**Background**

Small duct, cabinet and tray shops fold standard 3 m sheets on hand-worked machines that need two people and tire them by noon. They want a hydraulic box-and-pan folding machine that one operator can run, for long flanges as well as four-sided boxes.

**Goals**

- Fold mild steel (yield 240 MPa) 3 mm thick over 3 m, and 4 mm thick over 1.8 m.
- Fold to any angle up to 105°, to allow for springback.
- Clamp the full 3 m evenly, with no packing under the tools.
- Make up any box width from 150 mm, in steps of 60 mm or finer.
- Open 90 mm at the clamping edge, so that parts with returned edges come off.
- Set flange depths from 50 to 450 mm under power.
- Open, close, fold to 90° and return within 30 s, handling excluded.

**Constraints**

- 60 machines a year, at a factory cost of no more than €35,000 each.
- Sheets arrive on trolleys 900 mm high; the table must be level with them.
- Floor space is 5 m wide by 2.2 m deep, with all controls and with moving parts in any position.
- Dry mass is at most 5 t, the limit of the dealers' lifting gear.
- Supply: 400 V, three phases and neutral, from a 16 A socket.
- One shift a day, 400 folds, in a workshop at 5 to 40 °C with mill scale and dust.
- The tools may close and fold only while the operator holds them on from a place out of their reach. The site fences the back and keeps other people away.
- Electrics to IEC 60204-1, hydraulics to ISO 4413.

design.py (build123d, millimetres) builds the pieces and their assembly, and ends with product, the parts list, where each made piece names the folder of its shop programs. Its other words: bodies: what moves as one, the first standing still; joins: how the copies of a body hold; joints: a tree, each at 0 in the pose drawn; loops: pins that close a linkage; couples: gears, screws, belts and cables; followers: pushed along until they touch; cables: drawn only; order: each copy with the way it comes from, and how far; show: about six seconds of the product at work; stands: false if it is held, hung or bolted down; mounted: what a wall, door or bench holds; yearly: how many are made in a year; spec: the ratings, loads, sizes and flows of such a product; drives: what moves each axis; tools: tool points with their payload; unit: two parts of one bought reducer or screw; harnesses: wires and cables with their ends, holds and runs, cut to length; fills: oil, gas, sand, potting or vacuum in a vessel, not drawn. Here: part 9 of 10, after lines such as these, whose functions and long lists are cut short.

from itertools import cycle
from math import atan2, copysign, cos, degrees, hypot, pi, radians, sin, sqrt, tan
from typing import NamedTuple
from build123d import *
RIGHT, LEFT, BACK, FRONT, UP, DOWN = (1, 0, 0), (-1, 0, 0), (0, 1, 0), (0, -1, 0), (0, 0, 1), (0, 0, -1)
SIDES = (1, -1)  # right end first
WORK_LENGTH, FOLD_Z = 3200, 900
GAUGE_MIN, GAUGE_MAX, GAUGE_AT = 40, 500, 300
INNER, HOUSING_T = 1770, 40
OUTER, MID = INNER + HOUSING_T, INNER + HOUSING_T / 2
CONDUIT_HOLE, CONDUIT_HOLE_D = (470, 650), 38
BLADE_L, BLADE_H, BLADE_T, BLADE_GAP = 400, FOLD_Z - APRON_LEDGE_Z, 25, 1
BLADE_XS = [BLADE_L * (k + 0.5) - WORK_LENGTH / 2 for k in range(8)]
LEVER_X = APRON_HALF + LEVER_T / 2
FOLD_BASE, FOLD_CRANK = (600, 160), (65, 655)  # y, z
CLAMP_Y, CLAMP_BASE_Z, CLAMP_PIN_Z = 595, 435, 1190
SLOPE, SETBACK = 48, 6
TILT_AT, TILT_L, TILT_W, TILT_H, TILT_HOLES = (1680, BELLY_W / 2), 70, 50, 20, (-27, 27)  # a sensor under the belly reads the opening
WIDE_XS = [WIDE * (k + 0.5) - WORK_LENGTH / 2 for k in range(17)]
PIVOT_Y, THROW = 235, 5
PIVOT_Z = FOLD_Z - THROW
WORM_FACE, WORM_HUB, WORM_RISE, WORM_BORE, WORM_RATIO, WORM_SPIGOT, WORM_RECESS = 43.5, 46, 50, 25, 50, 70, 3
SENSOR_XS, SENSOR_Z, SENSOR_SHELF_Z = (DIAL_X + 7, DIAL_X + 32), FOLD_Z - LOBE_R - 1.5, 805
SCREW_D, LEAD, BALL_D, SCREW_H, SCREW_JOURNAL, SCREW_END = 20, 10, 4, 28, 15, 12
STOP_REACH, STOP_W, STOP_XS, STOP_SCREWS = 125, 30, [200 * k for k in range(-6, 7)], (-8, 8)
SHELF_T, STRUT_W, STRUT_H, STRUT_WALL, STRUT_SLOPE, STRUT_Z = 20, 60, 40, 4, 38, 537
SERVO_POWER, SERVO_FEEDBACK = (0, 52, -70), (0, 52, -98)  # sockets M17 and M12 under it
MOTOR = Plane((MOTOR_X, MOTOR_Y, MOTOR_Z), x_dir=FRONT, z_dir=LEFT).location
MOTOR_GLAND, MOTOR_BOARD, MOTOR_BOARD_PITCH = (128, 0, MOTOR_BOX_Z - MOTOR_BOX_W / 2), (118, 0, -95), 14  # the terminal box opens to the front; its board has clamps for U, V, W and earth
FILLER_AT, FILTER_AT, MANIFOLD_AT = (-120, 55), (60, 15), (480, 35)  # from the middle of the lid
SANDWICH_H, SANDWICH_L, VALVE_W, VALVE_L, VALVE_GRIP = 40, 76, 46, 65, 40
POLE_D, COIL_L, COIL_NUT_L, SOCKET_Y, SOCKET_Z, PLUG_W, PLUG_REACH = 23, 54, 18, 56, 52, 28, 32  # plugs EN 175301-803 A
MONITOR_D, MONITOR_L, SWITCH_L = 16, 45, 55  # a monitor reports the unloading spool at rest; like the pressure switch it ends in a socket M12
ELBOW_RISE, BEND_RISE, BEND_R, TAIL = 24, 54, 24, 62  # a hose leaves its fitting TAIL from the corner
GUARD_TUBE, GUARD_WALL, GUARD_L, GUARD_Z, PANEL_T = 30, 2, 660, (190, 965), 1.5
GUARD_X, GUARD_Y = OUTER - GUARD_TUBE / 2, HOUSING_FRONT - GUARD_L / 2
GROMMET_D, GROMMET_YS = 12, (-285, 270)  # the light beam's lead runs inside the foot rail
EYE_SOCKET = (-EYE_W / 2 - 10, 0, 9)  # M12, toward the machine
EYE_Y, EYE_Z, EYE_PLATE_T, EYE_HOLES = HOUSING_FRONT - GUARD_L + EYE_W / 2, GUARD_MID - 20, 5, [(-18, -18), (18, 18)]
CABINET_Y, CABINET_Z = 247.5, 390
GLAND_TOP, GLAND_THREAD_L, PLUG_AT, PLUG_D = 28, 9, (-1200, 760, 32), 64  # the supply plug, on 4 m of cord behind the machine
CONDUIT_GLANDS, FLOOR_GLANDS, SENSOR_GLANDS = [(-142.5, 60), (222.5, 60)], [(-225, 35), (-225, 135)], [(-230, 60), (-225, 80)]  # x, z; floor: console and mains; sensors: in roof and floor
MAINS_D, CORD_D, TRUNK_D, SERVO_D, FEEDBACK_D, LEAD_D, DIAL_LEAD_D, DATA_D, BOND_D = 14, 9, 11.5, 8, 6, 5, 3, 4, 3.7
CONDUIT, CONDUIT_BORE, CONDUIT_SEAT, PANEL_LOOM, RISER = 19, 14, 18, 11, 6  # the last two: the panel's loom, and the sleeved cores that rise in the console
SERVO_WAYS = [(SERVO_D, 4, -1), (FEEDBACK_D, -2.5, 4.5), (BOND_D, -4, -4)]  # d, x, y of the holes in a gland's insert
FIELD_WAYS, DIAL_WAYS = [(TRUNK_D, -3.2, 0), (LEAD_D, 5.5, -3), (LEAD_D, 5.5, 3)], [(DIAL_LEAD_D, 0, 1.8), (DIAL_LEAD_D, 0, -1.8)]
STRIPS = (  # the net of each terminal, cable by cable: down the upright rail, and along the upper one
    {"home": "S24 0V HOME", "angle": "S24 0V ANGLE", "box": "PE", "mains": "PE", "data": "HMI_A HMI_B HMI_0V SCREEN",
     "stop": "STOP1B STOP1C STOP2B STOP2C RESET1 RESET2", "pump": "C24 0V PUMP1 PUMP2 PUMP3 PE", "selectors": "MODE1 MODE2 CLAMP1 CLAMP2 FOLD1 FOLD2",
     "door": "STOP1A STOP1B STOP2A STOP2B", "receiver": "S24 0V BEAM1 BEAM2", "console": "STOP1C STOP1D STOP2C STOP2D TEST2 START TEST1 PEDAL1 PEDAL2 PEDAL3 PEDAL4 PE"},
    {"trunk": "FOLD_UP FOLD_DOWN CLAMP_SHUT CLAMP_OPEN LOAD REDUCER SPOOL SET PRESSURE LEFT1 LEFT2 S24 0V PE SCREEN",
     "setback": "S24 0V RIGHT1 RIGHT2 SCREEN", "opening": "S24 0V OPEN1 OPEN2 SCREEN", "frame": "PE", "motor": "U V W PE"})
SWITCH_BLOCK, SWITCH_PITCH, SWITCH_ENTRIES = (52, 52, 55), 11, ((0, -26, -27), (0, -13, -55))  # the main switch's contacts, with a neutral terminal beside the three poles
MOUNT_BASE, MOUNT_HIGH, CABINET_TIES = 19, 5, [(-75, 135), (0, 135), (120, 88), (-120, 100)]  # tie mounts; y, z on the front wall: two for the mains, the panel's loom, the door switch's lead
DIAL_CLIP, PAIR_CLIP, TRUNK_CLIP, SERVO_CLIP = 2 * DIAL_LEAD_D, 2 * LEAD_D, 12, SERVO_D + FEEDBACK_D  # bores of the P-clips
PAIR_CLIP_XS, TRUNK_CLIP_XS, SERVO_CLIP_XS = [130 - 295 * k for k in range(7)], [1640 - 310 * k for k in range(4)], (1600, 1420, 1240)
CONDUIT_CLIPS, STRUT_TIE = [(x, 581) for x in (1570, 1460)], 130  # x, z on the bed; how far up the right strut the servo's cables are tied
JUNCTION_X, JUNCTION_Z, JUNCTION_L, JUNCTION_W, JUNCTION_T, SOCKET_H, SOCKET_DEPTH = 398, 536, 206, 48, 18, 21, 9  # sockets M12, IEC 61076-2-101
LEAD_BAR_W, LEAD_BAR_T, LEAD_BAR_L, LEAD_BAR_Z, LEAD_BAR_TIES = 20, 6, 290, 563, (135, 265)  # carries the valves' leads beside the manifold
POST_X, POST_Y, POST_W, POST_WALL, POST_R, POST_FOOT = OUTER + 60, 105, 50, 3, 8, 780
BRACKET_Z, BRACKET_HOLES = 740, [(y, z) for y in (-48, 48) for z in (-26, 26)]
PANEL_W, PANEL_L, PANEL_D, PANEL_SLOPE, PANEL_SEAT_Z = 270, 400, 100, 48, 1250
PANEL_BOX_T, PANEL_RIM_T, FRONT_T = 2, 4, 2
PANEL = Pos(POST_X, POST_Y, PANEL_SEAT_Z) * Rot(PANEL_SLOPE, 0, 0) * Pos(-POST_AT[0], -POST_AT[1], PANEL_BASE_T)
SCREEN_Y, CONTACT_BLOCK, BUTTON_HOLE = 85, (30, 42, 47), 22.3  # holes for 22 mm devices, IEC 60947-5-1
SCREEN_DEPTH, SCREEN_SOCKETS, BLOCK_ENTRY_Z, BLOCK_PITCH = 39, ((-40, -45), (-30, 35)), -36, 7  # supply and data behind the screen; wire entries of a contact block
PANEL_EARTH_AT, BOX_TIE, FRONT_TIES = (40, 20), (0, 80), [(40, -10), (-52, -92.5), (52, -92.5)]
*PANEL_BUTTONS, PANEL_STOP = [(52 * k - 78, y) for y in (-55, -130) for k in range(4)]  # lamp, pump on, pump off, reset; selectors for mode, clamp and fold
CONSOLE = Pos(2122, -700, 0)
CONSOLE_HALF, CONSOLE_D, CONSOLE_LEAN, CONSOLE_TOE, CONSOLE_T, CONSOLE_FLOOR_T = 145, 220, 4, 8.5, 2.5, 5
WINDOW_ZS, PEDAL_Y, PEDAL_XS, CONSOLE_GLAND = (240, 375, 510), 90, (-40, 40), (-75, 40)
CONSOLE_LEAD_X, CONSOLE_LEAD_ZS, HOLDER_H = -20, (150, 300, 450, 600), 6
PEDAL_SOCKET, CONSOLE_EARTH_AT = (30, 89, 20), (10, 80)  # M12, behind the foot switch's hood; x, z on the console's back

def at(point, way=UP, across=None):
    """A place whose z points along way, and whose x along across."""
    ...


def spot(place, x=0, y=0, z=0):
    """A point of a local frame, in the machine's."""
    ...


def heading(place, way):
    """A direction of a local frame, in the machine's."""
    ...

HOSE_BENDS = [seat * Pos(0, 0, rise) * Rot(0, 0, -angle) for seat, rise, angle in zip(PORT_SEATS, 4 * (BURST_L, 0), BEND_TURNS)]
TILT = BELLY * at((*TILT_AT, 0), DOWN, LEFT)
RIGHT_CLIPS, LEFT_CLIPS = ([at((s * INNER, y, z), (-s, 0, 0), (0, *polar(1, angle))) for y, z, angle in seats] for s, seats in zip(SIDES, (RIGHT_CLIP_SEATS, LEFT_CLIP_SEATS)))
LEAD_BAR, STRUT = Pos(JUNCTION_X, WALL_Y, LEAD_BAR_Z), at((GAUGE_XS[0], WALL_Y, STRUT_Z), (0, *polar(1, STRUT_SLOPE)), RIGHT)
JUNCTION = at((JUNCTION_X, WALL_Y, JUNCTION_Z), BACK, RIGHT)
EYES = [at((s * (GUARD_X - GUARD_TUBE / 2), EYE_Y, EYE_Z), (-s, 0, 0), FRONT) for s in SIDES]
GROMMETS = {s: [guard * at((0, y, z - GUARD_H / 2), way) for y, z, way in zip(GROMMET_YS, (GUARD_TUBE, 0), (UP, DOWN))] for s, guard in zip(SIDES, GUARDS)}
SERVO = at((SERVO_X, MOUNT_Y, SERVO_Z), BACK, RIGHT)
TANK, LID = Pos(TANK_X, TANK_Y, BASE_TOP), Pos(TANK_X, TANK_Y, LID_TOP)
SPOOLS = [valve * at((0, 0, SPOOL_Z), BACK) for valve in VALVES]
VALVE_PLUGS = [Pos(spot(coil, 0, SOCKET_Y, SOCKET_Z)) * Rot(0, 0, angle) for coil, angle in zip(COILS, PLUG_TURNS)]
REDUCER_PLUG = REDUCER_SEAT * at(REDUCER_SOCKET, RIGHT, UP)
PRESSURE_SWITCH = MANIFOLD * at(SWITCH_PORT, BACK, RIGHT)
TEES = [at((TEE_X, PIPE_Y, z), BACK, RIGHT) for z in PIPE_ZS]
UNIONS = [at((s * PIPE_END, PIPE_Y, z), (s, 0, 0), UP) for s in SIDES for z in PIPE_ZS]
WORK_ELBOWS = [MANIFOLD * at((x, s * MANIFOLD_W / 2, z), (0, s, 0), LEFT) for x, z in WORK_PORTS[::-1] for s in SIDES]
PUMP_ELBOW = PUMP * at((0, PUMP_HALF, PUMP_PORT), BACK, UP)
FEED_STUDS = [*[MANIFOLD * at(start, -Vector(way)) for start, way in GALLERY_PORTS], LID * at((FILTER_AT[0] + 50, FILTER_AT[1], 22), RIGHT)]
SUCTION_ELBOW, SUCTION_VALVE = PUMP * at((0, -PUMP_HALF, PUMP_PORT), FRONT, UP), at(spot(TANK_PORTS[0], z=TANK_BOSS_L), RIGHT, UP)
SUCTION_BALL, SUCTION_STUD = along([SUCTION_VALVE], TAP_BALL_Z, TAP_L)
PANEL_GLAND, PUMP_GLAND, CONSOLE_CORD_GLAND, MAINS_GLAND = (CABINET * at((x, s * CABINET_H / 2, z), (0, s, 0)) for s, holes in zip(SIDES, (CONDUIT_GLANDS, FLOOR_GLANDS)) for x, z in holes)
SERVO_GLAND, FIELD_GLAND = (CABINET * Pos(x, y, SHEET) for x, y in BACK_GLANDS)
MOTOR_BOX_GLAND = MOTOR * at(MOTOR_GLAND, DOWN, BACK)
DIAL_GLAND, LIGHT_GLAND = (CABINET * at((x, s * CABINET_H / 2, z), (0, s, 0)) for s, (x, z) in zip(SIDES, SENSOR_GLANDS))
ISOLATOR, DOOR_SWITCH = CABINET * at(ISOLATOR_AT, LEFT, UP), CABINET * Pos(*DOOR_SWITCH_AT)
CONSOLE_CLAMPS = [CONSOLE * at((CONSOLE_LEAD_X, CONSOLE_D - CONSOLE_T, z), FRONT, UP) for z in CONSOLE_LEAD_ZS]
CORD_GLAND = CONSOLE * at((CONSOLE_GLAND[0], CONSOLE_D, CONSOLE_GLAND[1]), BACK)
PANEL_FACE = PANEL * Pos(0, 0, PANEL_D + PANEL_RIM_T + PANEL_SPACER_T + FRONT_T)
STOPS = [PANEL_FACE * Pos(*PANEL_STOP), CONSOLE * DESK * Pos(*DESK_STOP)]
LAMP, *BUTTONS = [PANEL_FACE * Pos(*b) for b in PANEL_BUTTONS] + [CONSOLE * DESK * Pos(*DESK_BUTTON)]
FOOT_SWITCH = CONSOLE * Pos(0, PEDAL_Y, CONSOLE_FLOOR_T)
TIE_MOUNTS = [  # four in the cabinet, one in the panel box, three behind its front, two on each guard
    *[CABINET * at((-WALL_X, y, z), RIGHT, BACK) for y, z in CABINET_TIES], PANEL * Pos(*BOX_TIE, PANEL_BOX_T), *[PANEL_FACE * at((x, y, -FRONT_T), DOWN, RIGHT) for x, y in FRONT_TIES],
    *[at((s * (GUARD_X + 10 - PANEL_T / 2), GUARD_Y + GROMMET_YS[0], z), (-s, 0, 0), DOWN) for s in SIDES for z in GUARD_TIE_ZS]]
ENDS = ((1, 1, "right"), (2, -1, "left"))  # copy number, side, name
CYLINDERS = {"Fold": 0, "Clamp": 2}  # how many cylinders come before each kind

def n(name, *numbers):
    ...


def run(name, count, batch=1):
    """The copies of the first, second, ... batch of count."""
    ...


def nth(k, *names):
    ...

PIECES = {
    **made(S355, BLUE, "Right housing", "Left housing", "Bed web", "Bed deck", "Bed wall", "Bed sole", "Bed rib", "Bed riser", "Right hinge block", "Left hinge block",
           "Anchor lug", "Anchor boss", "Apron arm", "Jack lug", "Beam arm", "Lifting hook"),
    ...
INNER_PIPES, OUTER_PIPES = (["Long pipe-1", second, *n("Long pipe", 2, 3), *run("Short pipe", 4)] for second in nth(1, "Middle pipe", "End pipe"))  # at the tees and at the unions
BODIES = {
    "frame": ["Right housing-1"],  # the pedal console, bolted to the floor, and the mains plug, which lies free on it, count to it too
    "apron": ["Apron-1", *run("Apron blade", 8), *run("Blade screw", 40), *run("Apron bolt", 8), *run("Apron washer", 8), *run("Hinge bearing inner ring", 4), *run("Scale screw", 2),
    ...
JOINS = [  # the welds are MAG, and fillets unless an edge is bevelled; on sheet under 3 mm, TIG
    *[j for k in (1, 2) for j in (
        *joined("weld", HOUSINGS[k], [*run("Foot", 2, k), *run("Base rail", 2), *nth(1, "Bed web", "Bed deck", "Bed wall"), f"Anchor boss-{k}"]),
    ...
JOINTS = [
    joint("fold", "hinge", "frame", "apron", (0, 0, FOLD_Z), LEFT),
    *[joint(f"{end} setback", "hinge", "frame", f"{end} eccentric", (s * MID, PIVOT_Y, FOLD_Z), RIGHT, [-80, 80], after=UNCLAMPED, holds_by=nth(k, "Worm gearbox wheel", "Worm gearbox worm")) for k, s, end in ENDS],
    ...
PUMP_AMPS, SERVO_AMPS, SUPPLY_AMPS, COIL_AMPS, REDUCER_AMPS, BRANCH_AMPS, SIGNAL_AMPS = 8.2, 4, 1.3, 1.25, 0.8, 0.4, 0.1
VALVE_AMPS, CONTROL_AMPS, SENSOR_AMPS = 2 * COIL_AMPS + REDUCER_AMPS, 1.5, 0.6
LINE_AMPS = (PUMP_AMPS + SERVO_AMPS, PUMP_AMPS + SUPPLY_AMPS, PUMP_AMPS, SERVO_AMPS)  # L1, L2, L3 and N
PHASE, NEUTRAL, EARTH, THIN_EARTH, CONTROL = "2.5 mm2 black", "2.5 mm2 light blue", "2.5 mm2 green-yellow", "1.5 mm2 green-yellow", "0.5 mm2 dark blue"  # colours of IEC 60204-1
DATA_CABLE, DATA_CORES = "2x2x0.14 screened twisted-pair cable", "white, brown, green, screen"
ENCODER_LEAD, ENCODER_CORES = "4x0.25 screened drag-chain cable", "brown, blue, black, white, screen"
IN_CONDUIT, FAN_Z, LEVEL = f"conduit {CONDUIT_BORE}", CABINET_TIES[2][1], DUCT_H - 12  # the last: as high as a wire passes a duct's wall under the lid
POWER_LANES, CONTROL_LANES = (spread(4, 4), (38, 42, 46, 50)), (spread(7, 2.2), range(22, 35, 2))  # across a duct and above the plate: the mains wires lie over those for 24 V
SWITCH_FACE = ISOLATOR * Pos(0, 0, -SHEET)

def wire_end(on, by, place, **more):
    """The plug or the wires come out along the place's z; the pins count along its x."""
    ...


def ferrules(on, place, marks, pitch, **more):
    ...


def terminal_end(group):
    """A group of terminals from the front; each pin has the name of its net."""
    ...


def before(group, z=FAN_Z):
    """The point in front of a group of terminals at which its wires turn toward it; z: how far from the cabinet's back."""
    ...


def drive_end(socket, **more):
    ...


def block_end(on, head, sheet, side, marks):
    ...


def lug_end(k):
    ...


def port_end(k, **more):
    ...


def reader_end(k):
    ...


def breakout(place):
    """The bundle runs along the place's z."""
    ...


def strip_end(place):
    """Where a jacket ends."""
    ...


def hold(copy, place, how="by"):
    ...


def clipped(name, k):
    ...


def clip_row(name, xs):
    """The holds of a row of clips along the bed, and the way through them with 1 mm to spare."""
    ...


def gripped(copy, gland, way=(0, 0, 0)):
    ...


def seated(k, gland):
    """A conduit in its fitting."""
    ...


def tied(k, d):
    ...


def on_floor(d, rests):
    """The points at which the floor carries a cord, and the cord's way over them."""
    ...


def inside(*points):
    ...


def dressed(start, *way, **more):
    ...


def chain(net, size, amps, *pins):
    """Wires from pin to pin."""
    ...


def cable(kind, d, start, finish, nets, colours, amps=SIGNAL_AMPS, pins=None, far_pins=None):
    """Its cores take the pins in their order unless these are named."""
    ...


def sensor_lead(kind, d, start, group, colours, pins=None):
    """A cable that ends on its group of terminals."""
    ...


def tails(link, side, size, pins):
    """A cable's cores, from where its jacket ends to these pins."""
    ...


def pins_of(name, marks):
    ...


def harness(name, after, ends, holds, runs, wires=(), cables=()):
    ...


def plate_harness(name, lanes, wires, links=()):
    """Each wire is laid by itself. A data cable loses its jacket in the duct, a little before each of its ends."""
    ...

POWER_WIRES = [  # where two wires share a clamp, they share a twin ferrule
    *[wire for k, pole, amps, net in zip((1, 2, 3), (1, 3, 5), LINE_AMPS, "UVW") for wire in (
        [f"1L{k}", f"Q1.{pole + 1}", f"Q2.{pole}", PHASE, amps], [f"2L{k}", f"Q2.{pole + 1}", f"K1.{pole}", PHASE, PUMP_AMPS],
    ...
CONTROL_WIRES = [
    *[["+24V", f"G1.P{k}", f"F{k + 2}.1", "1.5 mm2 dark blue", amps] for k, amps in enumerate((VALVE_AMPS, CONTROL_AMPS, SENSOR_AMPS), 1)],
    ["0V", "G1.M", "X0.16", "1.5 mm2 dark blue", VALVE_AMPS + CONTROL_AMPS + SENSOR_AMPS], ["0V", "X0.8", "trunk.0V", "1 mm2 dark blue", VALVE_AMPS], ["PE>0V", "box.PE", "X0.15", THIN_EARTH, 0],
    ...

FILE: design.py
DATA_LINKS = [  # the cable, and at each end its pins and the way in which it leaves them along the duct
    (DATA_CABLE, DATA_D, "LINK_A LINK_B LINK_0V SCREEN", DATA_CORES, ((pins_of("A1", "A1 B1 G1 S1"), LEFT), (pins_of("A2", "A B G S"), RIGHT))),
    (DATA_CABLE, DATA_D, STRIPS[0]["data"], DATA_CORES, ((pins_of("A1", "A2 B2 G2 S2"), LEFT), (pins_of("data", STRIPS[0]["data"]), FRONT))),
    ("4x2x0.14 screened twisted-pair cable", LEAD_D, "STEP+ STEP- DIR+ DIR- DRIVE_A DRIVE_B READY SCREEN", "white, brown, green, yellow, grey, pink, blue, screen",
     ((pins_of("A1", "P+ P- D+ D- A3 B3 RDY S3"), RIGHT), (pins_of("command", "1 2 3 4 5 6 7 8"), LEFT))),
]


def cabinet_harnesses():
    """The plate's two looms, the mains cord, the earth wires of box and door, and the door switch's lead."""
    cord = cable("5x2.5 rubber cable H07RN-F", MAINS_D, "plug", "strip", "L1 L2 L3 N PE", "brown, black, grey, blue, green-yellow", (*LINE_AMPS, 0))
    floor, way = on_floor(MAINS_D, [((104,), (-1100, 760), RIGHT), *[((400,), (x, 760), RIGHT) for x in range(-700, 1701, 400)], ((325,), (1945, 600), FRONT), ((350,), (1945, 250), FRONT)])
    mains = harness(  # the earth core is the longest, so that it would be the last to tear off
        "Mains cord", "Mains plug-1",
        {"plug": wire_end("Mains plug-1", "screw", at(PLUG_AT, RIGHT)), "strip": strip_end(TIE_MOUNTS[1] * at((50, 0, MOUNT_HIGH + MAINS_D / 2), RIGHT)),
         "Q1": ferrules("Main switch contacts-1", SWITCH_FACE * at(SWITCH_ENTRIES[0], FRONT, RIGHT), "1 3 5 N", SWITCH_PITCH), "mains": terminal_end("mains")},
        {"gland": gripped("Mains gland-1", MAINS_GLAND), "low tie": tied(1, MAINS_D), "high tie": tied(2, MAINS_D), **floor},
        [["plug", *way, 320, "gland", 162, "low tie", 75, "high tie", 50, "strip"], dressed("strip", "Q1"),
         dressed("strip", *inside((-249, 74.5, 135)), before("mains", 135), "mains")],
        tails(cord, "to", "2.5 mm2", [*pins_of("Q1", "1 3 5 N"), "mains.PE"]), [cord])
    box = harness("Cabinet earth", "Earth nut-1", {"stud": lug_end(1), "box": terminal_end("box")}, {},
                  [dressed("stud", *inside((-256, 81, 108)), before("box", 108), "box")], [["PE", "stud.1", "box.PE", EARTH, 0]])
    door = harness("Door earth", "Door hinge screw-1", {"box": lug_end(4), "door": lug_end(2)}, {}, [["box", 255, *inside((180, -55, 180)), "door"]], [["PE", "box.1", "door.1", f"{EARTH} flex", 0]])
    switch = harness("Door switch", "Door switch screw-1", {"switch": wire_end("Door switch-1", "lead", DOOR_SWITCH * at((0, 0, -50), DOWN, RIGHT)), "door": terminal_end("door")}, {"tie": tied(4, LEAD_D)},
                     [["switch", 160, *inside((-200, -185, 114)), "tie", 155, *inside((-225, -50, 112)), "door"]], cables=[sensor_lead("4x0.34 cable", LEAD_D, "switch", "door", "brown, blue, black, white")])
    return [plate_harness("Power loom", POWER_LANES, POWER_WIRES), plate_harness("Control loom", CONTROL_LANES, CONTROL_WIRES, DATA_LINKS), mains, box, door, switch]


def motor_harnesses():
    """The pump motor's wires in their conduit, and the servo's two cables, whose gland the frame's earth wire shares."""
    y, z = CONDUIT_HOLE
    pump = harness(
        "Pump motor", "Cabinet screw-1", {"motor": terminal_end("motor"), "board": ferrules("Pump motor case-1", MOTOR * at(MOTOR_BOARD, DOWN, BACK), STRIPS[1]["motor"], MOTOR_BOARD_PITCH)},
        {"gland": seated(2, PUMP_GLAND), "clip 1": clipped("Loom clip", 1), "clip 2": clipped("Loom clip", 2), "box gland": seated(3, MOTOR_BOX_GLAND)},
        [dressed("motor", before("motor"), *inside((CONDUIT_GLANDS[1][0], 140, FAN_Z), (CONDUIT_GLANDS[1][0], 180, CONDUIT_GLANDS[1][1])), "gland"), dressed("box gland", "board"),
         {"via": ["gland", 395, (OUTER + 30, y, z + 19), (MID, y, z + 2), (1690, 420, 610), "clip 1", 111, "clip 2", 520, (1395, 368, 555), (1375, 380, 490), (1360, 340, 330), "box gland"], "cover": IN_CONDUIT}],
        [*[[net, f"motor.{net}", f"board.{net}", PHASE, PUMP_AMPS] for net in "UVW"], ["PE", "motor.PE", "board.PE", EARTH, 0]])
    clips, row = clip_row("Servo clip", SERVO_CLIP_XS)
    servo = harness(
        "Gauge servo", "Cabinet screw-1",
        {"drive power": drive_end("motor", fitted_in_place=True), "drive encoder": drive_end("feedback", fitted_in_place=True),
         **{name: wire_end("Servo motor case-1", plug, SERVO * at(socket, BACK, RIGHT)) for name, plug, socket in (("power", "M17 4", SERVO_POWER), ("encoder", "M12 8", SERVO_FEEDBACK))}},
        {**{f"{name} gland": gripped("Servo cable gland-1", SERVO_GLAND, way) for name, way in zip(("power", "encoder"), SERVO_WAYS)}, **clips,
         "tie": hold("Gauge strut-1", STRUT * Pos(0, (STRUT_H + SERVO_CLIP) / 2, STRUT_TIE), "tie")},
        [["drive power", 250, *inside((200, 120, 125)), "power gland", 260, row[0]], ["drive encoder", 245, *inside((190, 130, 140)), "encoder gland", 255, row[0]],
         [*row, 240, (1130, 385, 522), "tie"], ["tie", 370, "power"], ["tie", 355, "encoder"]],
        cables=[cable("4x0.75 screened servo cable", SERVO_D, "drive power", "power", "SERVO_U SERVO_V SERVO_W PE", "brown, black, grey, green-yellow", (*3 * [SERVO_AMPS], 0)),
                cable("3x2x0.14 screened twisted-pair cable", FEEDBACK_D, "drive encoder", "encoder", "ENC_5V ENC_0V DATA+ DATA- CLOCK+ CLOCK-", "brown, white, grey, pink, green, yellow")])
    earth = harness("Frame earth", "Cabinet screw-1", {"frame": terminal_end("frame"), "stud": lug_end(3)}, {"gland": gripped("Servo cable gland-1", SERVO_GLAND, SERVO_WAYS[2])},
                    [["frame", 185, *inside((180, 140, 100)), "gland", 125, "stud"]], [["PE", "frame.PE", "stud.1", EARTH, 0]])
    return [pump, servo, earth]


def light_way(k):
    """A light beam sensor's lead goes down the guard and through its foot rail, and then gets its plug. Gives that end, its holds and its way."""
    side = SIDES[k - 1]
    eye = wire_end(f"Light beam sensor-{k}", "M12 4", EYES[k - 1] * Pos(0, 0, EYE_PLATE_T) * at(EYE_SOCKET, LEFT, UP), exit=DOWN, fitted_in_place=True)
    holds = {"high tie": tied(2 * k + 7, LEAD_D), "low tie": tied(2 * k + 8, LEAD_D),
             **{name: hold(copy, place * Pos(0, 0, -GUARD_WALL / 2)) for name, copy, place in zip(("inlet", "outlet"), run("Grommet", 2, k), GROMMETS[side])}}
    rail = [(side * GUARD_X, GUARD_Y + y + 30 * s, GUARD_Z[0] + GUARD_TUBE / 2 - 9 * s) for s, y in zip(SIDES, GROMMET_YS)]
    return eye, holds, ["eye", 140, "high tie", 131, "low tie", 83, "inlet", 585, *rail, "outlet"]


def sensor_harnesses():
    """The leads that go straight into the cabinet."""
    names = ("home", "angle")
    dial = harness(
        "Dial sensors", "Cabinet screw-1",
        {**{f"{name} sensor": wire_end(f"Proximity sensor-{k}", "lead", at((x, 0, SENSOR_Z - 55), DOWN)) for k, (name, x) in enumerate(zip(names, SENSOR_XS), 1)}, **{name: terminal_end(name) for name in names}},
        {"clip 1": clipped("Cable clip", 1), "clip 2": clipped("Cable clip", 2), **{f"{name} gland": gripped("Dial gland-1", DIAL_GLAND, way) for name, way in zip(names, DIAL_WAYS)}},
        [["clip 1", 71, "clip 2"], *[way for name, a, b in zip(names, (34, 58), (165, 170))
                                     for way in ([f"{name} sensor", a, "clip 1"], ["clip 2", 90, f"{name} gland", b, *inside((-220, 125, 92)), name])]],
        cables=[sensor_lead("3x0.14 grey cable", DIAL_LEAD_D, f"{name} sensor", name, "brown, blue, black") for name in names])
    setback = harness(
        "Right setback", "Cabinet screw-1", {"head": reader_end(1), "setback": terminal_end("setback")},
        {"clip": clipped("Lead clip", 1), "gland": gripped("Field cable gland-1", FIELD_GLAND, FIELD_WAYS[2])},
        [["head", 220, (1738, 352, 832), "clip", 205, (1738, 380, 630), "gland", 210, *inside((145, 145, 110)), "setback"]],
        cables=[sensor_lead(ENCODER_LEAD, LEAD_D, "head", "setback", ENCODER_CORES)])
    opening = harness(  # its loop behind the keel takes the beam's swing and the setback
        "Opening sensor", "Cabinet screw-1", {"sensor": wire_end("Opening sensor-1", "lead", TILT * at((0, TILT_W / 2 + 12, TILT_H / 2), BACK, RIGHT)), "opening": terminal_end("opening")},
        {"keel clip": clipped("Lead clip", 8), "clip": clipped("Lead clip", 2), "gland": gripped("Field cable gland-1", FIELD_GLAND, FIELD_WAYS[1])},
        [["sensor", 72, "keel clip", 470, (1700, 520, 1000), "clip", 215, (1735, 405, 630), "gland", 210, *inside((155, 150, 110)), "opening"]],
        cables=[sensor_lead(ENCODER_LEAD, LEAD_D, "sensor", "opening", ENCODER_CORES)])
    eye, holds, way = light_way(1)
    receiver = harness("Light beam receiver", "Guard screw-1", {"eye": eye, "receiver": terminal_end("receiver")}, {**holds, "gland": gripped("Sensor gland-1", LIGHT_GLAND)},
                       [[*way, 275, (1840, -70, 100), "gland", 245, *inside((-218, -60, 105)), "receiver"]],
                       cables=[sensor_lead("4x0.34 cable", LEAD_D, "eye", "receiver", "brown, blue, black, white", "1 3 4 2")])
    return [dial, setback, opening, receiver]


VALVE_LEADS = {  # each lead's socket and its length from there to the first tie; the tie at which it leaves, and its length and way from there
    "FOLD_DOWN": (4, 100, "second tie", 370, (270, 690, 590)), "FOLD_UP": (1, 100, "first tie", 280, (330, 490, 545), (250, 436, 578)),
    "CLAMP_OPEN": (10, 95, "second tie", 250), "CLAMP_SHUT": (8, 80, "first tie", 250), "LOAD": (7, 95, "first tie", 152, (380, 432, 552)),
    "REDUCER": (9, 80, "second tie", 230), "PRESSURE": (3, 90, "second tie", 275), "SPOOL": (2, 90, "second tie", 175)}

def junction_harnesses():
    """The trunk cable, and what is plugged into its junction block. Pins of M12: 1 supply, 3 0 V, 4 and 2 signals, 5 earth or screen."""
    clips, row = clip_row("Trunk clip", TRUNK_CLIP_XS)
    inlet, nets = FIELD_GLAND * Pos(*FIELD_WAYS[0][1:]), STRIPS[1]["trunk"]
    lead = cable("14x0.5 screened cable", TRUNK_D, "block", "strip", nets,
                 "white, green, yellow, grey, pink, red, black, violet, grey-pink, red-blue, white-green, brown, 1 mm2 blue, 1 mm2 green-yellow, screen",
                 (*5 * [COIL_AMPS], REDUCER_AMPS, *5 * [SIGNAL_AMPS], SENSOR_AMPS, VALVE_AMPS, 0, 0))
    trunk = harness(
        "Trunk", "Cabinet screw-1",
        {"trunk": terminal_end("trunk"), "strip": strip_end(inlet * Pos(0, 0, GLAND_THREAD_L + 55)),
         "block": wire_end("Junction block-1", "lead", JUNCTION * at((JUNCTION_L / 2 + 15, 0, JUNCTION_T / 2), RIGHT, UP))},
        {"gland": gripped("Field cable gland-1", FIELD_GLAND, FIELD_WAYS[0]), **clips},
        [["block", 203, *row[::-1], 222, (1735, 374, 582), "gland", 55, "strip"], dressed("strip", spot(inlet, z=FAN_Z + 10), before("trunk", FAN_Z + 10), "trunk")],
        tails(lead, "to", "0.5 mm2", pins_of("trunk", nets)), [lead])
    clips, row = clip_row("Pair clip", PAIR_CLIP_XS)
    eye, holds, way = light_way(2)
    left = harness(
        "Left end", "Guard screw-3", {"eye": eye, "head": reader_end(2), "eye port": port_end(0, exit=LEFT), "head port": port_end(6, exit=LEFT)},
        {**holds, **clips, **{f"housing clip {k}": clipped("Lead clip", len(RIGHT_CLIPS) + k) for k in range(1, len(LEFT_CLIPS) + 1)}},
        [[*way, 185, (20 - INNER, -95, 125), "housing clip 1", 242, "housing clip 2", 245, "housing clip 3", 165, (-1745, 335, 495), row[-1]],
         ["head", 220, (-1738, 352, 832), "housing clip 4", 131, "housing clip 5", 180, row[-1]], row, [row[0], 205, "eye port"], [row[0], 210, "head port"]],
        cables=[cable("2x0.34 cable", LEAD_D, "eye", "eye port", "S24 0V", "brown, blue", pins="1 3", far_pins="1 3"),
                cable(ENCODER_LEAD, LEAD_D, "head", "head port", "S24 0V LEFT1 LEFT2 SCREEN", ENCODER_CORES, far_pins="1 3 4 2 5")])
    plugs = zip(VALVE_LEADS, [*run("Directional valve plug", 4), *nth(1, "Unloading valve plug", "Reducing valve")], [*VALVE_PLUGS, REDUCER_PLUG])
    sensors = (("PRESSURE", "Pressure switch-1", spot(PRESSURE_SWITCH, z=SWITCH_L), "1 3 2"), ("SPOOL", "Unloading valve-1", spot(SPOOLS[2], z=VALVE_L / 2 + MONITOR_L), "1 3 4"))
    valves = harness(
        "Valves", "Pressure gauge-1",
        {**{name: wire_end(copy, "mould", plug * at((0, -PLUG_REACH, PLUG_W / 2), FRONT, RIGHT)) for name, copy, plug in plugs},
         **{name: wire_end(copy, "M12 4", at(mouth, BACK, UP), exit=RIGHT, keyed=f"marker {name}") for name, copy, mouth, _ in sensors},
         **{f"{name} port": port_end(port) for name, (port, *_) in VALVE_LEADS.items()}},
        {name: hold("Lead bar-1", LEAD_BAR * at((0, y, -d / 2), BACK), "tie") for name, y, d in zip(("first tie", "second tie"), LEAD_BAR_TIES, (17, 13.5))},
        [["first tie", 131, "second tie"], *[way for name, (_, tail, *rest) in VALVE_LEADS.items() for way in ([f"{name} port", tail, "first tie"], [*rest, name])]],
        cables=[*[cable("3x0.5 PUR cable", LEAD_D, f"{name} port", name, f"{name} 0V PE", "brown, blue, green-yellow", (COIL_AMPS, COIL_AMPS, 0), "4 3 5") for name in list(VALVE_LEADS)[:len(VALVE_PLUGS)]],
                cable("4x0.34 PUR cable", LEAD_D, "REDUCER port", "REDUCER", "REDUCER 0V SET PE", "brown, blue, black, green-yellow", (REDUCER_AMPS, REDUCER_AMPS, SIGNAL_AMPS, 0), "1 3 4 5"),
                *[cable("3x0.34 PUR cable", LEAD_D, f"{name} port", name, f"S24 0V {name}", "brown, blue, black", pins=pins, far_pins=pins) for name, _, _, pins in sensors]])
    return [trunk, left, valves]


def behind(x, y, z=-FRONT_T - MOUNT_HIGH - 4):
    """A point behind the panel's front."""
    return spot(PANEL_FACE, x, y, z)


def panel_harness():
    """Single wires, which take the swivel's twist along the post; a loop in the box lets the front be lifted and laid aside."""
    (_, tie_y), (tie_x, aisle), selectors = FRONT_TIES[0], FRONT_TIES[2], ("mode", "clamp", "fold")
    blocks = {"lamp": ("Lamp block-1", "X1 X2"), "on": ("Button contacts-1", "13 14"), "off": ("Off button contacts-1", "11 12"), "reset": ("Button contacts-2", "13 14"),
              **{name: (f"Selector contacts-{k}", "14 13 24") for k, name in enumerate(selectors, 1)}, "button": ("Emergency stop contacts-1", "11 12 21 22")}
    groups = {group: terminal_end(group) for group in ("data", "stop", "pump", "selectors")}
    ends = {**groups, "stud": lug_end(5), "strip": strip_end(TIE_MOUNTS[2] * at((-20, 0, MOUNT_HIGH + PANEL_LOOM / 2), LEFT)),
            **{name: wire_end("Touch panel-1", plug, PANEL_FACE * at((x, SCREEN_Y + y, -SCREEN_DEPTH), DOWN, RIGHT))
               for name, plug, (x, y) in zip(("supply", "link"), ("pluggable 5.08 2", "pluggable 3.81 4"), SCREEN_SOCKETS)}}
    holds = {"gland": seated(1, PANEL_GLAND), "wall tie": tied(3, PANEL_LOOM), "bracket": hold("Post bracket-1", Pos(POST_X, POST_Y, BRACKET_Z - 26)), "box tie": tied(5, PANEL_LOOM),
             "front tie": tied(6, PANEL_LOOM), "fork": breakout(at(behind(0, aisle + 25), heading(PANEL_FACE, FRONT))), "left tie": tied(7, RISER), "right tie": tied(8, RISER)}
    runs = [*[dressed("strip" if group == "data" else "wall tie", *inside((-250, row["at"][2] - CABINET_Z, FAN_Z)), before(group), group) for group, row in groups.items()],
            ["wall tie", 20, "strip"], dressed("wall tie", *inside((-250, 188, FAN_Z), (CONDUIT_GLANDS[0][0], 188, 62)), "gland"), {"via": ["gland", 85, "bracket"], "cover": IN_CONDUIT},
            {"via": ["bracket", 700, (POST_X, POST_Y, PANEL_SEAT_Z + 20), "box tie", 450, spot(PANEL, 70, 150, 30), spot(PANEL, 105, 60, 40), "front tie"], "cover": "braid"},
            ["box tie", 85, spot(PANEL, 40, 70, 10), "stud"], ["front tie", 125, "supply"], ["front tie", 210, behind(-20, 60, -80), "link"],
            dressed("front tie", behind(0, tie_y), "fork"), *[dressed("fork", behind(0, aisle), tie) for tie in ("left tie", "right tie")]]
    for (name, (copy, marks)), (x, y) in zip(blocks.items(), [*PANEL_BUTTONS, PANEL_STOP]):
        side = 1 if y < aisle else -1
        start = ("fork", behind(0, aisle)) if abs(x) < tie_x else ("left tie" if x < 0 else "right tie",)
        ends[name] = block_end(copy, PANEL_FACE * Pos(x, y), FRONT_T, side, marks)
        runs.append(dressed(*start, behind(x, aisle), behind(x, aisle + 3 * side, BLOCK_ENTRY_Z - FRONT_T), name))
    data = cable(DATA_CABLE, DATA_D, "link", "strip", STRIPS[0]["data"], DATA_CORES)
    wires = [*chain("C24", CONTROL, BRANCH_AMPS, "pump.C24", *[f"{name}.13" for name in selectors[::-1]], "lamp.X1", "supply.1"), *chain("0V", CONTROL, BRANCH_AMPS, "pump.0V", "lamp.X2", "supply.2"),
             ["PUMP1", "pump.PUMP1", "off.11", CONTROL, BRANCH_AMPS], *chain("PUMP2", CONTROL, BRANCH_AMPS, "pump.PUMP2", "off.12", "on.13"), ["PUMP3", "pump.PUMP3", "on.14", CONTROL, BRANCH_AMPS],
             *[[net, f"stop.{net}", pin, CONTROL, SIGNAL_AMPS] for net, pin in zip(STRIPS[0]["stop"].split(), pins_of("button", "11 12 21 22") + pins_of("reset", "13 14"))],
             *[[f"{name.upper()}{k}", f"selectors.{name.upper()}{k}", f"{name}.{k}4", CONTROL, SIGNAL_AMPS] for name in selectors for k in (1, 2)],
             ["PE", "pump.PE", "stud.1", THIN_EARTH, 0], *tails(data, "to", "0.14 mm2", pins_of("data", STRIPS[0]["data"]))]
    return harness("Control panel", "Post set screw-1", ends, holds, runs, wires, [data])


CORD_LOOPS = [  # the console's spare cord lies on the floor: length and way to each point, and the cord's heading there
    ((258, (1842, -60, 50)), (1808, -145), (-1, -1, 0)), ((174, (1765, -168, 9), (1690, -165, 9)), (1665, -200), FRONT), ((215, (1680, -240, 7), (1735, -265, 7)), (1830, -220), (1, 0.4, 0)),
    ((195, (1950, -185, 8)), (1985, -125), BACK), ((200, (1965, -88, 5), (1875, -90, 5)), (1845, -142), FRONT), ((185, (1868, -202, 14)), (1965, -245), RIGHT)]


def console_harness():
    """The cord's jacket ends inside each gland; in the console its cores go on in sleeving to the foot switch and up to the buttons."""
    nets, (x, z) = STRIPS[0]["console"], CONSOLE_GLAND
    cord = cable("12x0.5 grey PUR cable", CORD_D, "cabinet strip", "strip", nets, ", ".join([*11 * ["black"], "green-yellow"]), (*11 * [SIGNAL_AMPS], 0))
    ends = {"console": terminal_end("console"), "cabinet strip": strip_end(CONSOLE_CORD_GLAND * at((0, 0, GLAND_THREAD_L - 90), DOWN)), "strip": strip_end(CORD_GLAND * at((0, 0, GLAND_THREAD_L - 21), DOWN)),
            "pedals": wire_end("Foot switch base-1", "M12 5", FOOT_SWITCH * at(PEDAL_SOCKET, LEFT, UP), fitted_in_place=True), "stud": lug_end(6),
            "stop": block_end("Emergency stop contacts-2", STOPS[1], CONSOLE_T, 1, "11 12 21 22"), "start": block_end("Button contacts-3", BUTTONS[-1], CONSOLE_T, 1, "13 14")}
    clamps = {f"clamp {k}": hold(f"Cable clamp-{k}", clamp * at((0, 0, HOLDER_H), RIGHT)) for k, clamp in enumerate(CONSOLE_CLAMPS, 1)}
    floor, loops = on_floor(CORD_D, CORD_LOOPS)
    holds = {"cabinet gland": gripped("Cable gland-1", CONSOLE_CORD_GLAND), "console gland": gripped("Cable gland-2", CORD_GLAND), **floor, **clamps,
             "fork": breakout(CONSOLE_CLAMPS[-1] * at((112, 0, HOLDER_H), RIGHT))}
    rise, depth = [step for clamp in clamps for step in (CONSOLE_LEAD_ZS[1] - CONSOLE_LEAD_ZS[0], clamp)][1:], BLOCK_ENTRY_Z - CONSOLE_T
    runs = [["cabinet strip", 90, "cabinet gland", *loops, 280, (2055, -340, 15), "console gland", 21, "strip"],
            dressed("cabinet strip", *inside((-225, -115, 35), (-240, -100, FAN_Z)), before("console"), "console"),
            dressed("strip", spot(CONSOLE, x, PEDAL_Y + PEDAL_SOCKET[1], 30), "pedals", cover="sleeve"), dressed("strip", spot(CONSOLE, x, 185, z), spot(CONSOLE, x, 190, CONSOLE_EARTH_AT[1]), "stud"),
            dressed("strip", spot(CONSOLE, x, 185, z), spot(CONSOLE, x, 185, 100), "clamp 1", cover="sleeve"), {"via": [*rise, 112, "fork"], "cover": "sleeve"},
            dressed("fork", spot(BUTTONS[-1], -8, 55, depth), "start"), dressed("fork", spot(BUTTONS[-1], -26, 45, depth), *[spot(STOPS[1], aside, 40, depth) for aside in (-36, 0)], "stop")]
    pins = [*pins_of("stop", "11 12 21 22"), *pins_of("start", "13 14"), *pins_of("pedals", "1 2 3 4 5"), "stud.1"]
    return harness("Console", "@console", ends, holds, runs, tails(cord, "from", "0.5 mm2", pins_of("console", nets)) + tails(cord, "to", "0.5 mm2", pins), [cord])


WIRING = [*cabinet_harnesses(), *motor_harnesses(), *sensor_harnesses(), *junction_harnesses(), panel_harness(), console_harness()]

# Hoses

HOSE, HOSE_D = "black hydraulic hose EN 857 2SC, DN 10", 17  # 330 bar, of the compact kind that may be bent on a radius of 65
VALVE_BOWS = [(600, (-105, 600, 535)), (630, (-40, 465, 420), (-120, 520, 470), (-145, 555, 565)), (430, (-85, 585, 545)), (380, (-70, 525, 505))]  # length and way from the manifold to each tee
HOSE_BOWS = [  # and from the pipes to the cylinders of the right end
    ("Clamp", "close", 385), ("Clamp", "open", 805, (1595, 395, 580), (1705, 520, 450), (1695, 650, 635)),
    ("Fold", "up", 540, (1545, 385, 590), (1585, 425, 450)), ("Fold", "down", 985, (1615, 490, 405), (1585, 320, 215))]


def tail_end(on, fitting, place, elbow=0):
    """Where a hose leaves its fitting; elbow: how high the fitting's corner stands."""
    return wire_end(on, "fitting", place * (at((TAIL, 0, elbow), RIGHT, UP) if elbow else Pos(0, 0, TAIL)), drawn=fitting)


def hose(name, after, start, finish, *way):
    return harness(name, after, {"in": start, "out": finish}, {}, [["in", *way, "out"]], cables=[{"kind": HOSE, "d": HOSE_D, "from": "in", "to": "out"}])


HOSES = [
    hose("Pressure hose", "Motor bolt-3", tail_end("Vane pump case-1", "Hose elbow-5", PUMP_ELBOW, ELBOW_RISE), tail_end("Manifold-1", "Hose stud-1", FEED_STUDS[0]), 415),
    hose("Return hose", "Hose stud-3", tail_end("Manifold-1", "Hose stud-2", FEED_STUDS[1]), tail_end("Return filter-1", "Hose stud-3", FEED_STUDS[2]), 139),
    *[hose(f"Valve hose {k}", "Motor bolt-3", tail_end("Manifold-1", f"Hose elbow-{k}", elbow, ELBOW_RISE), tail_end(f"Short pipe-{k}", f"Pipe tee-{k}", tee), *bow)
      for k, (elbow, tee, bow) in enumerate(zip(WORK_ELBOWS, TEES, VALVE_BOWS), 1)],
    *[hose(f"{kind} {stroke} hose, {end}", "Hose bend-8", tail_end(OUTER_PIPES[union], f"Pipe union-{union + 1}", UNIONS[union]),
           tail_end(f"{kind} cylinder barrel-{k}", f"Hose bend-{bend + 1}", HOSE_BENDS[bend], BEND_RISE), length, *[(s * x, y, z) for x, y, z in bow])
      for k, s, end in ENDS for i, (kind, stroke, length, *bow) in enumerate(HOSE_BOWS) for union, bend in [(4 * (k - 1) + i, 2 * (k - 1 + CYLINDERS[kind]) + i % 2)]],
]
TANK_HOSES = [  # without pressure: the pump's suction hose, and the one that returns the oil below its level
    {"d": d, "finish": finish, "through": [["frame", point, way] for point, way in through]} for d, finish, *through in (
        (28, "#d8d2c8 plastic", (spot(SUCTION_STUD, z=TAIL), RIGHT), (spot(SUCTION_ELBOW, TAIL, 0, ELBOW_RISE), RIGHT)),
        (26, "black rubber", (spot(LID, *FILTER_AT, -90), DOWN), (spot(TANK, FILTER_AT[0] - 60, FILTER_AT[1], 50), (-1, 0, -1))))]

# Where the tools meet the sheet
BLADE_POINT, NOSE_POINT, STOP_POINT = [BLADE_XS[3], -BLADE_GAP - BLADE_T / 2, FOLD_Z], [WIDE_XS[10], SETBACK + 4, FOLD_Z], [STOP_XS[6], GAUGE_AT, FOLD_Z + 3]

product = {
    "name": "hydraulic box-and-pan sheet metal folding machine",
    "yearly": 60,
    "pieces": PIECES,
    "bodies": BODIES,
    "joins": JOINS,
    "joints": JOINTS,
    "loops": [
        {"between": ["clamping beam", "left eccentric"], "at": [-MID, PIVOT_Y, PIVOT_Z], "axis": list(RIGHT)},
        *[{"between": [f"{end} fold rod", "apron"], "at": [s * LEVER_X, *FOLD_CRANK], "axis": list(RIGHT)} for _, s, end in ENDS],
        *[{"between": [f"{end} clamp rod", "clamping beam"], "at": [s * MID, CLAMP_Y, CLAMP_PIN_Z], "axis": list(RIGHT)} for _, s, end in ENDS],
    ],
    "couples": [
        *[{"follows": f"{end} handwheel", "drive": f"{end} setback", "ratio": WORM_RATIO, "between": nth(k, "Worm gearbox worm", "Worm gearbox wheel"), "unit": True} for k, _, end in ENDS],
        {"follows": "right ball screw", "drive": "gauge", "ratio": -360 / LEAD, "between": nth(1, "Ball screw", "Ball nut"), "unit": True},
        {"follows": "left ball screw", "drive": "right ball screw", "between": n("Screw pulley", 3, 2), "belt": "Cross belt-1"},
        {"follows": "servo", "drive": "right ball screw", "between": nth(1, "Servo pulley", "Screw pulley"), "belt": "Servo belt-1"},
        {"follows": "idler", "drive": "right ball screw", "between": ["Idler wheel-1", "Screw pulley-2"], "belt": "Cross belt-1"},
    ],
    "followers": [{"joint": "door switch", "between": nth(1, "Door switch plunger", "Cabinet door"), "toward": 1}],
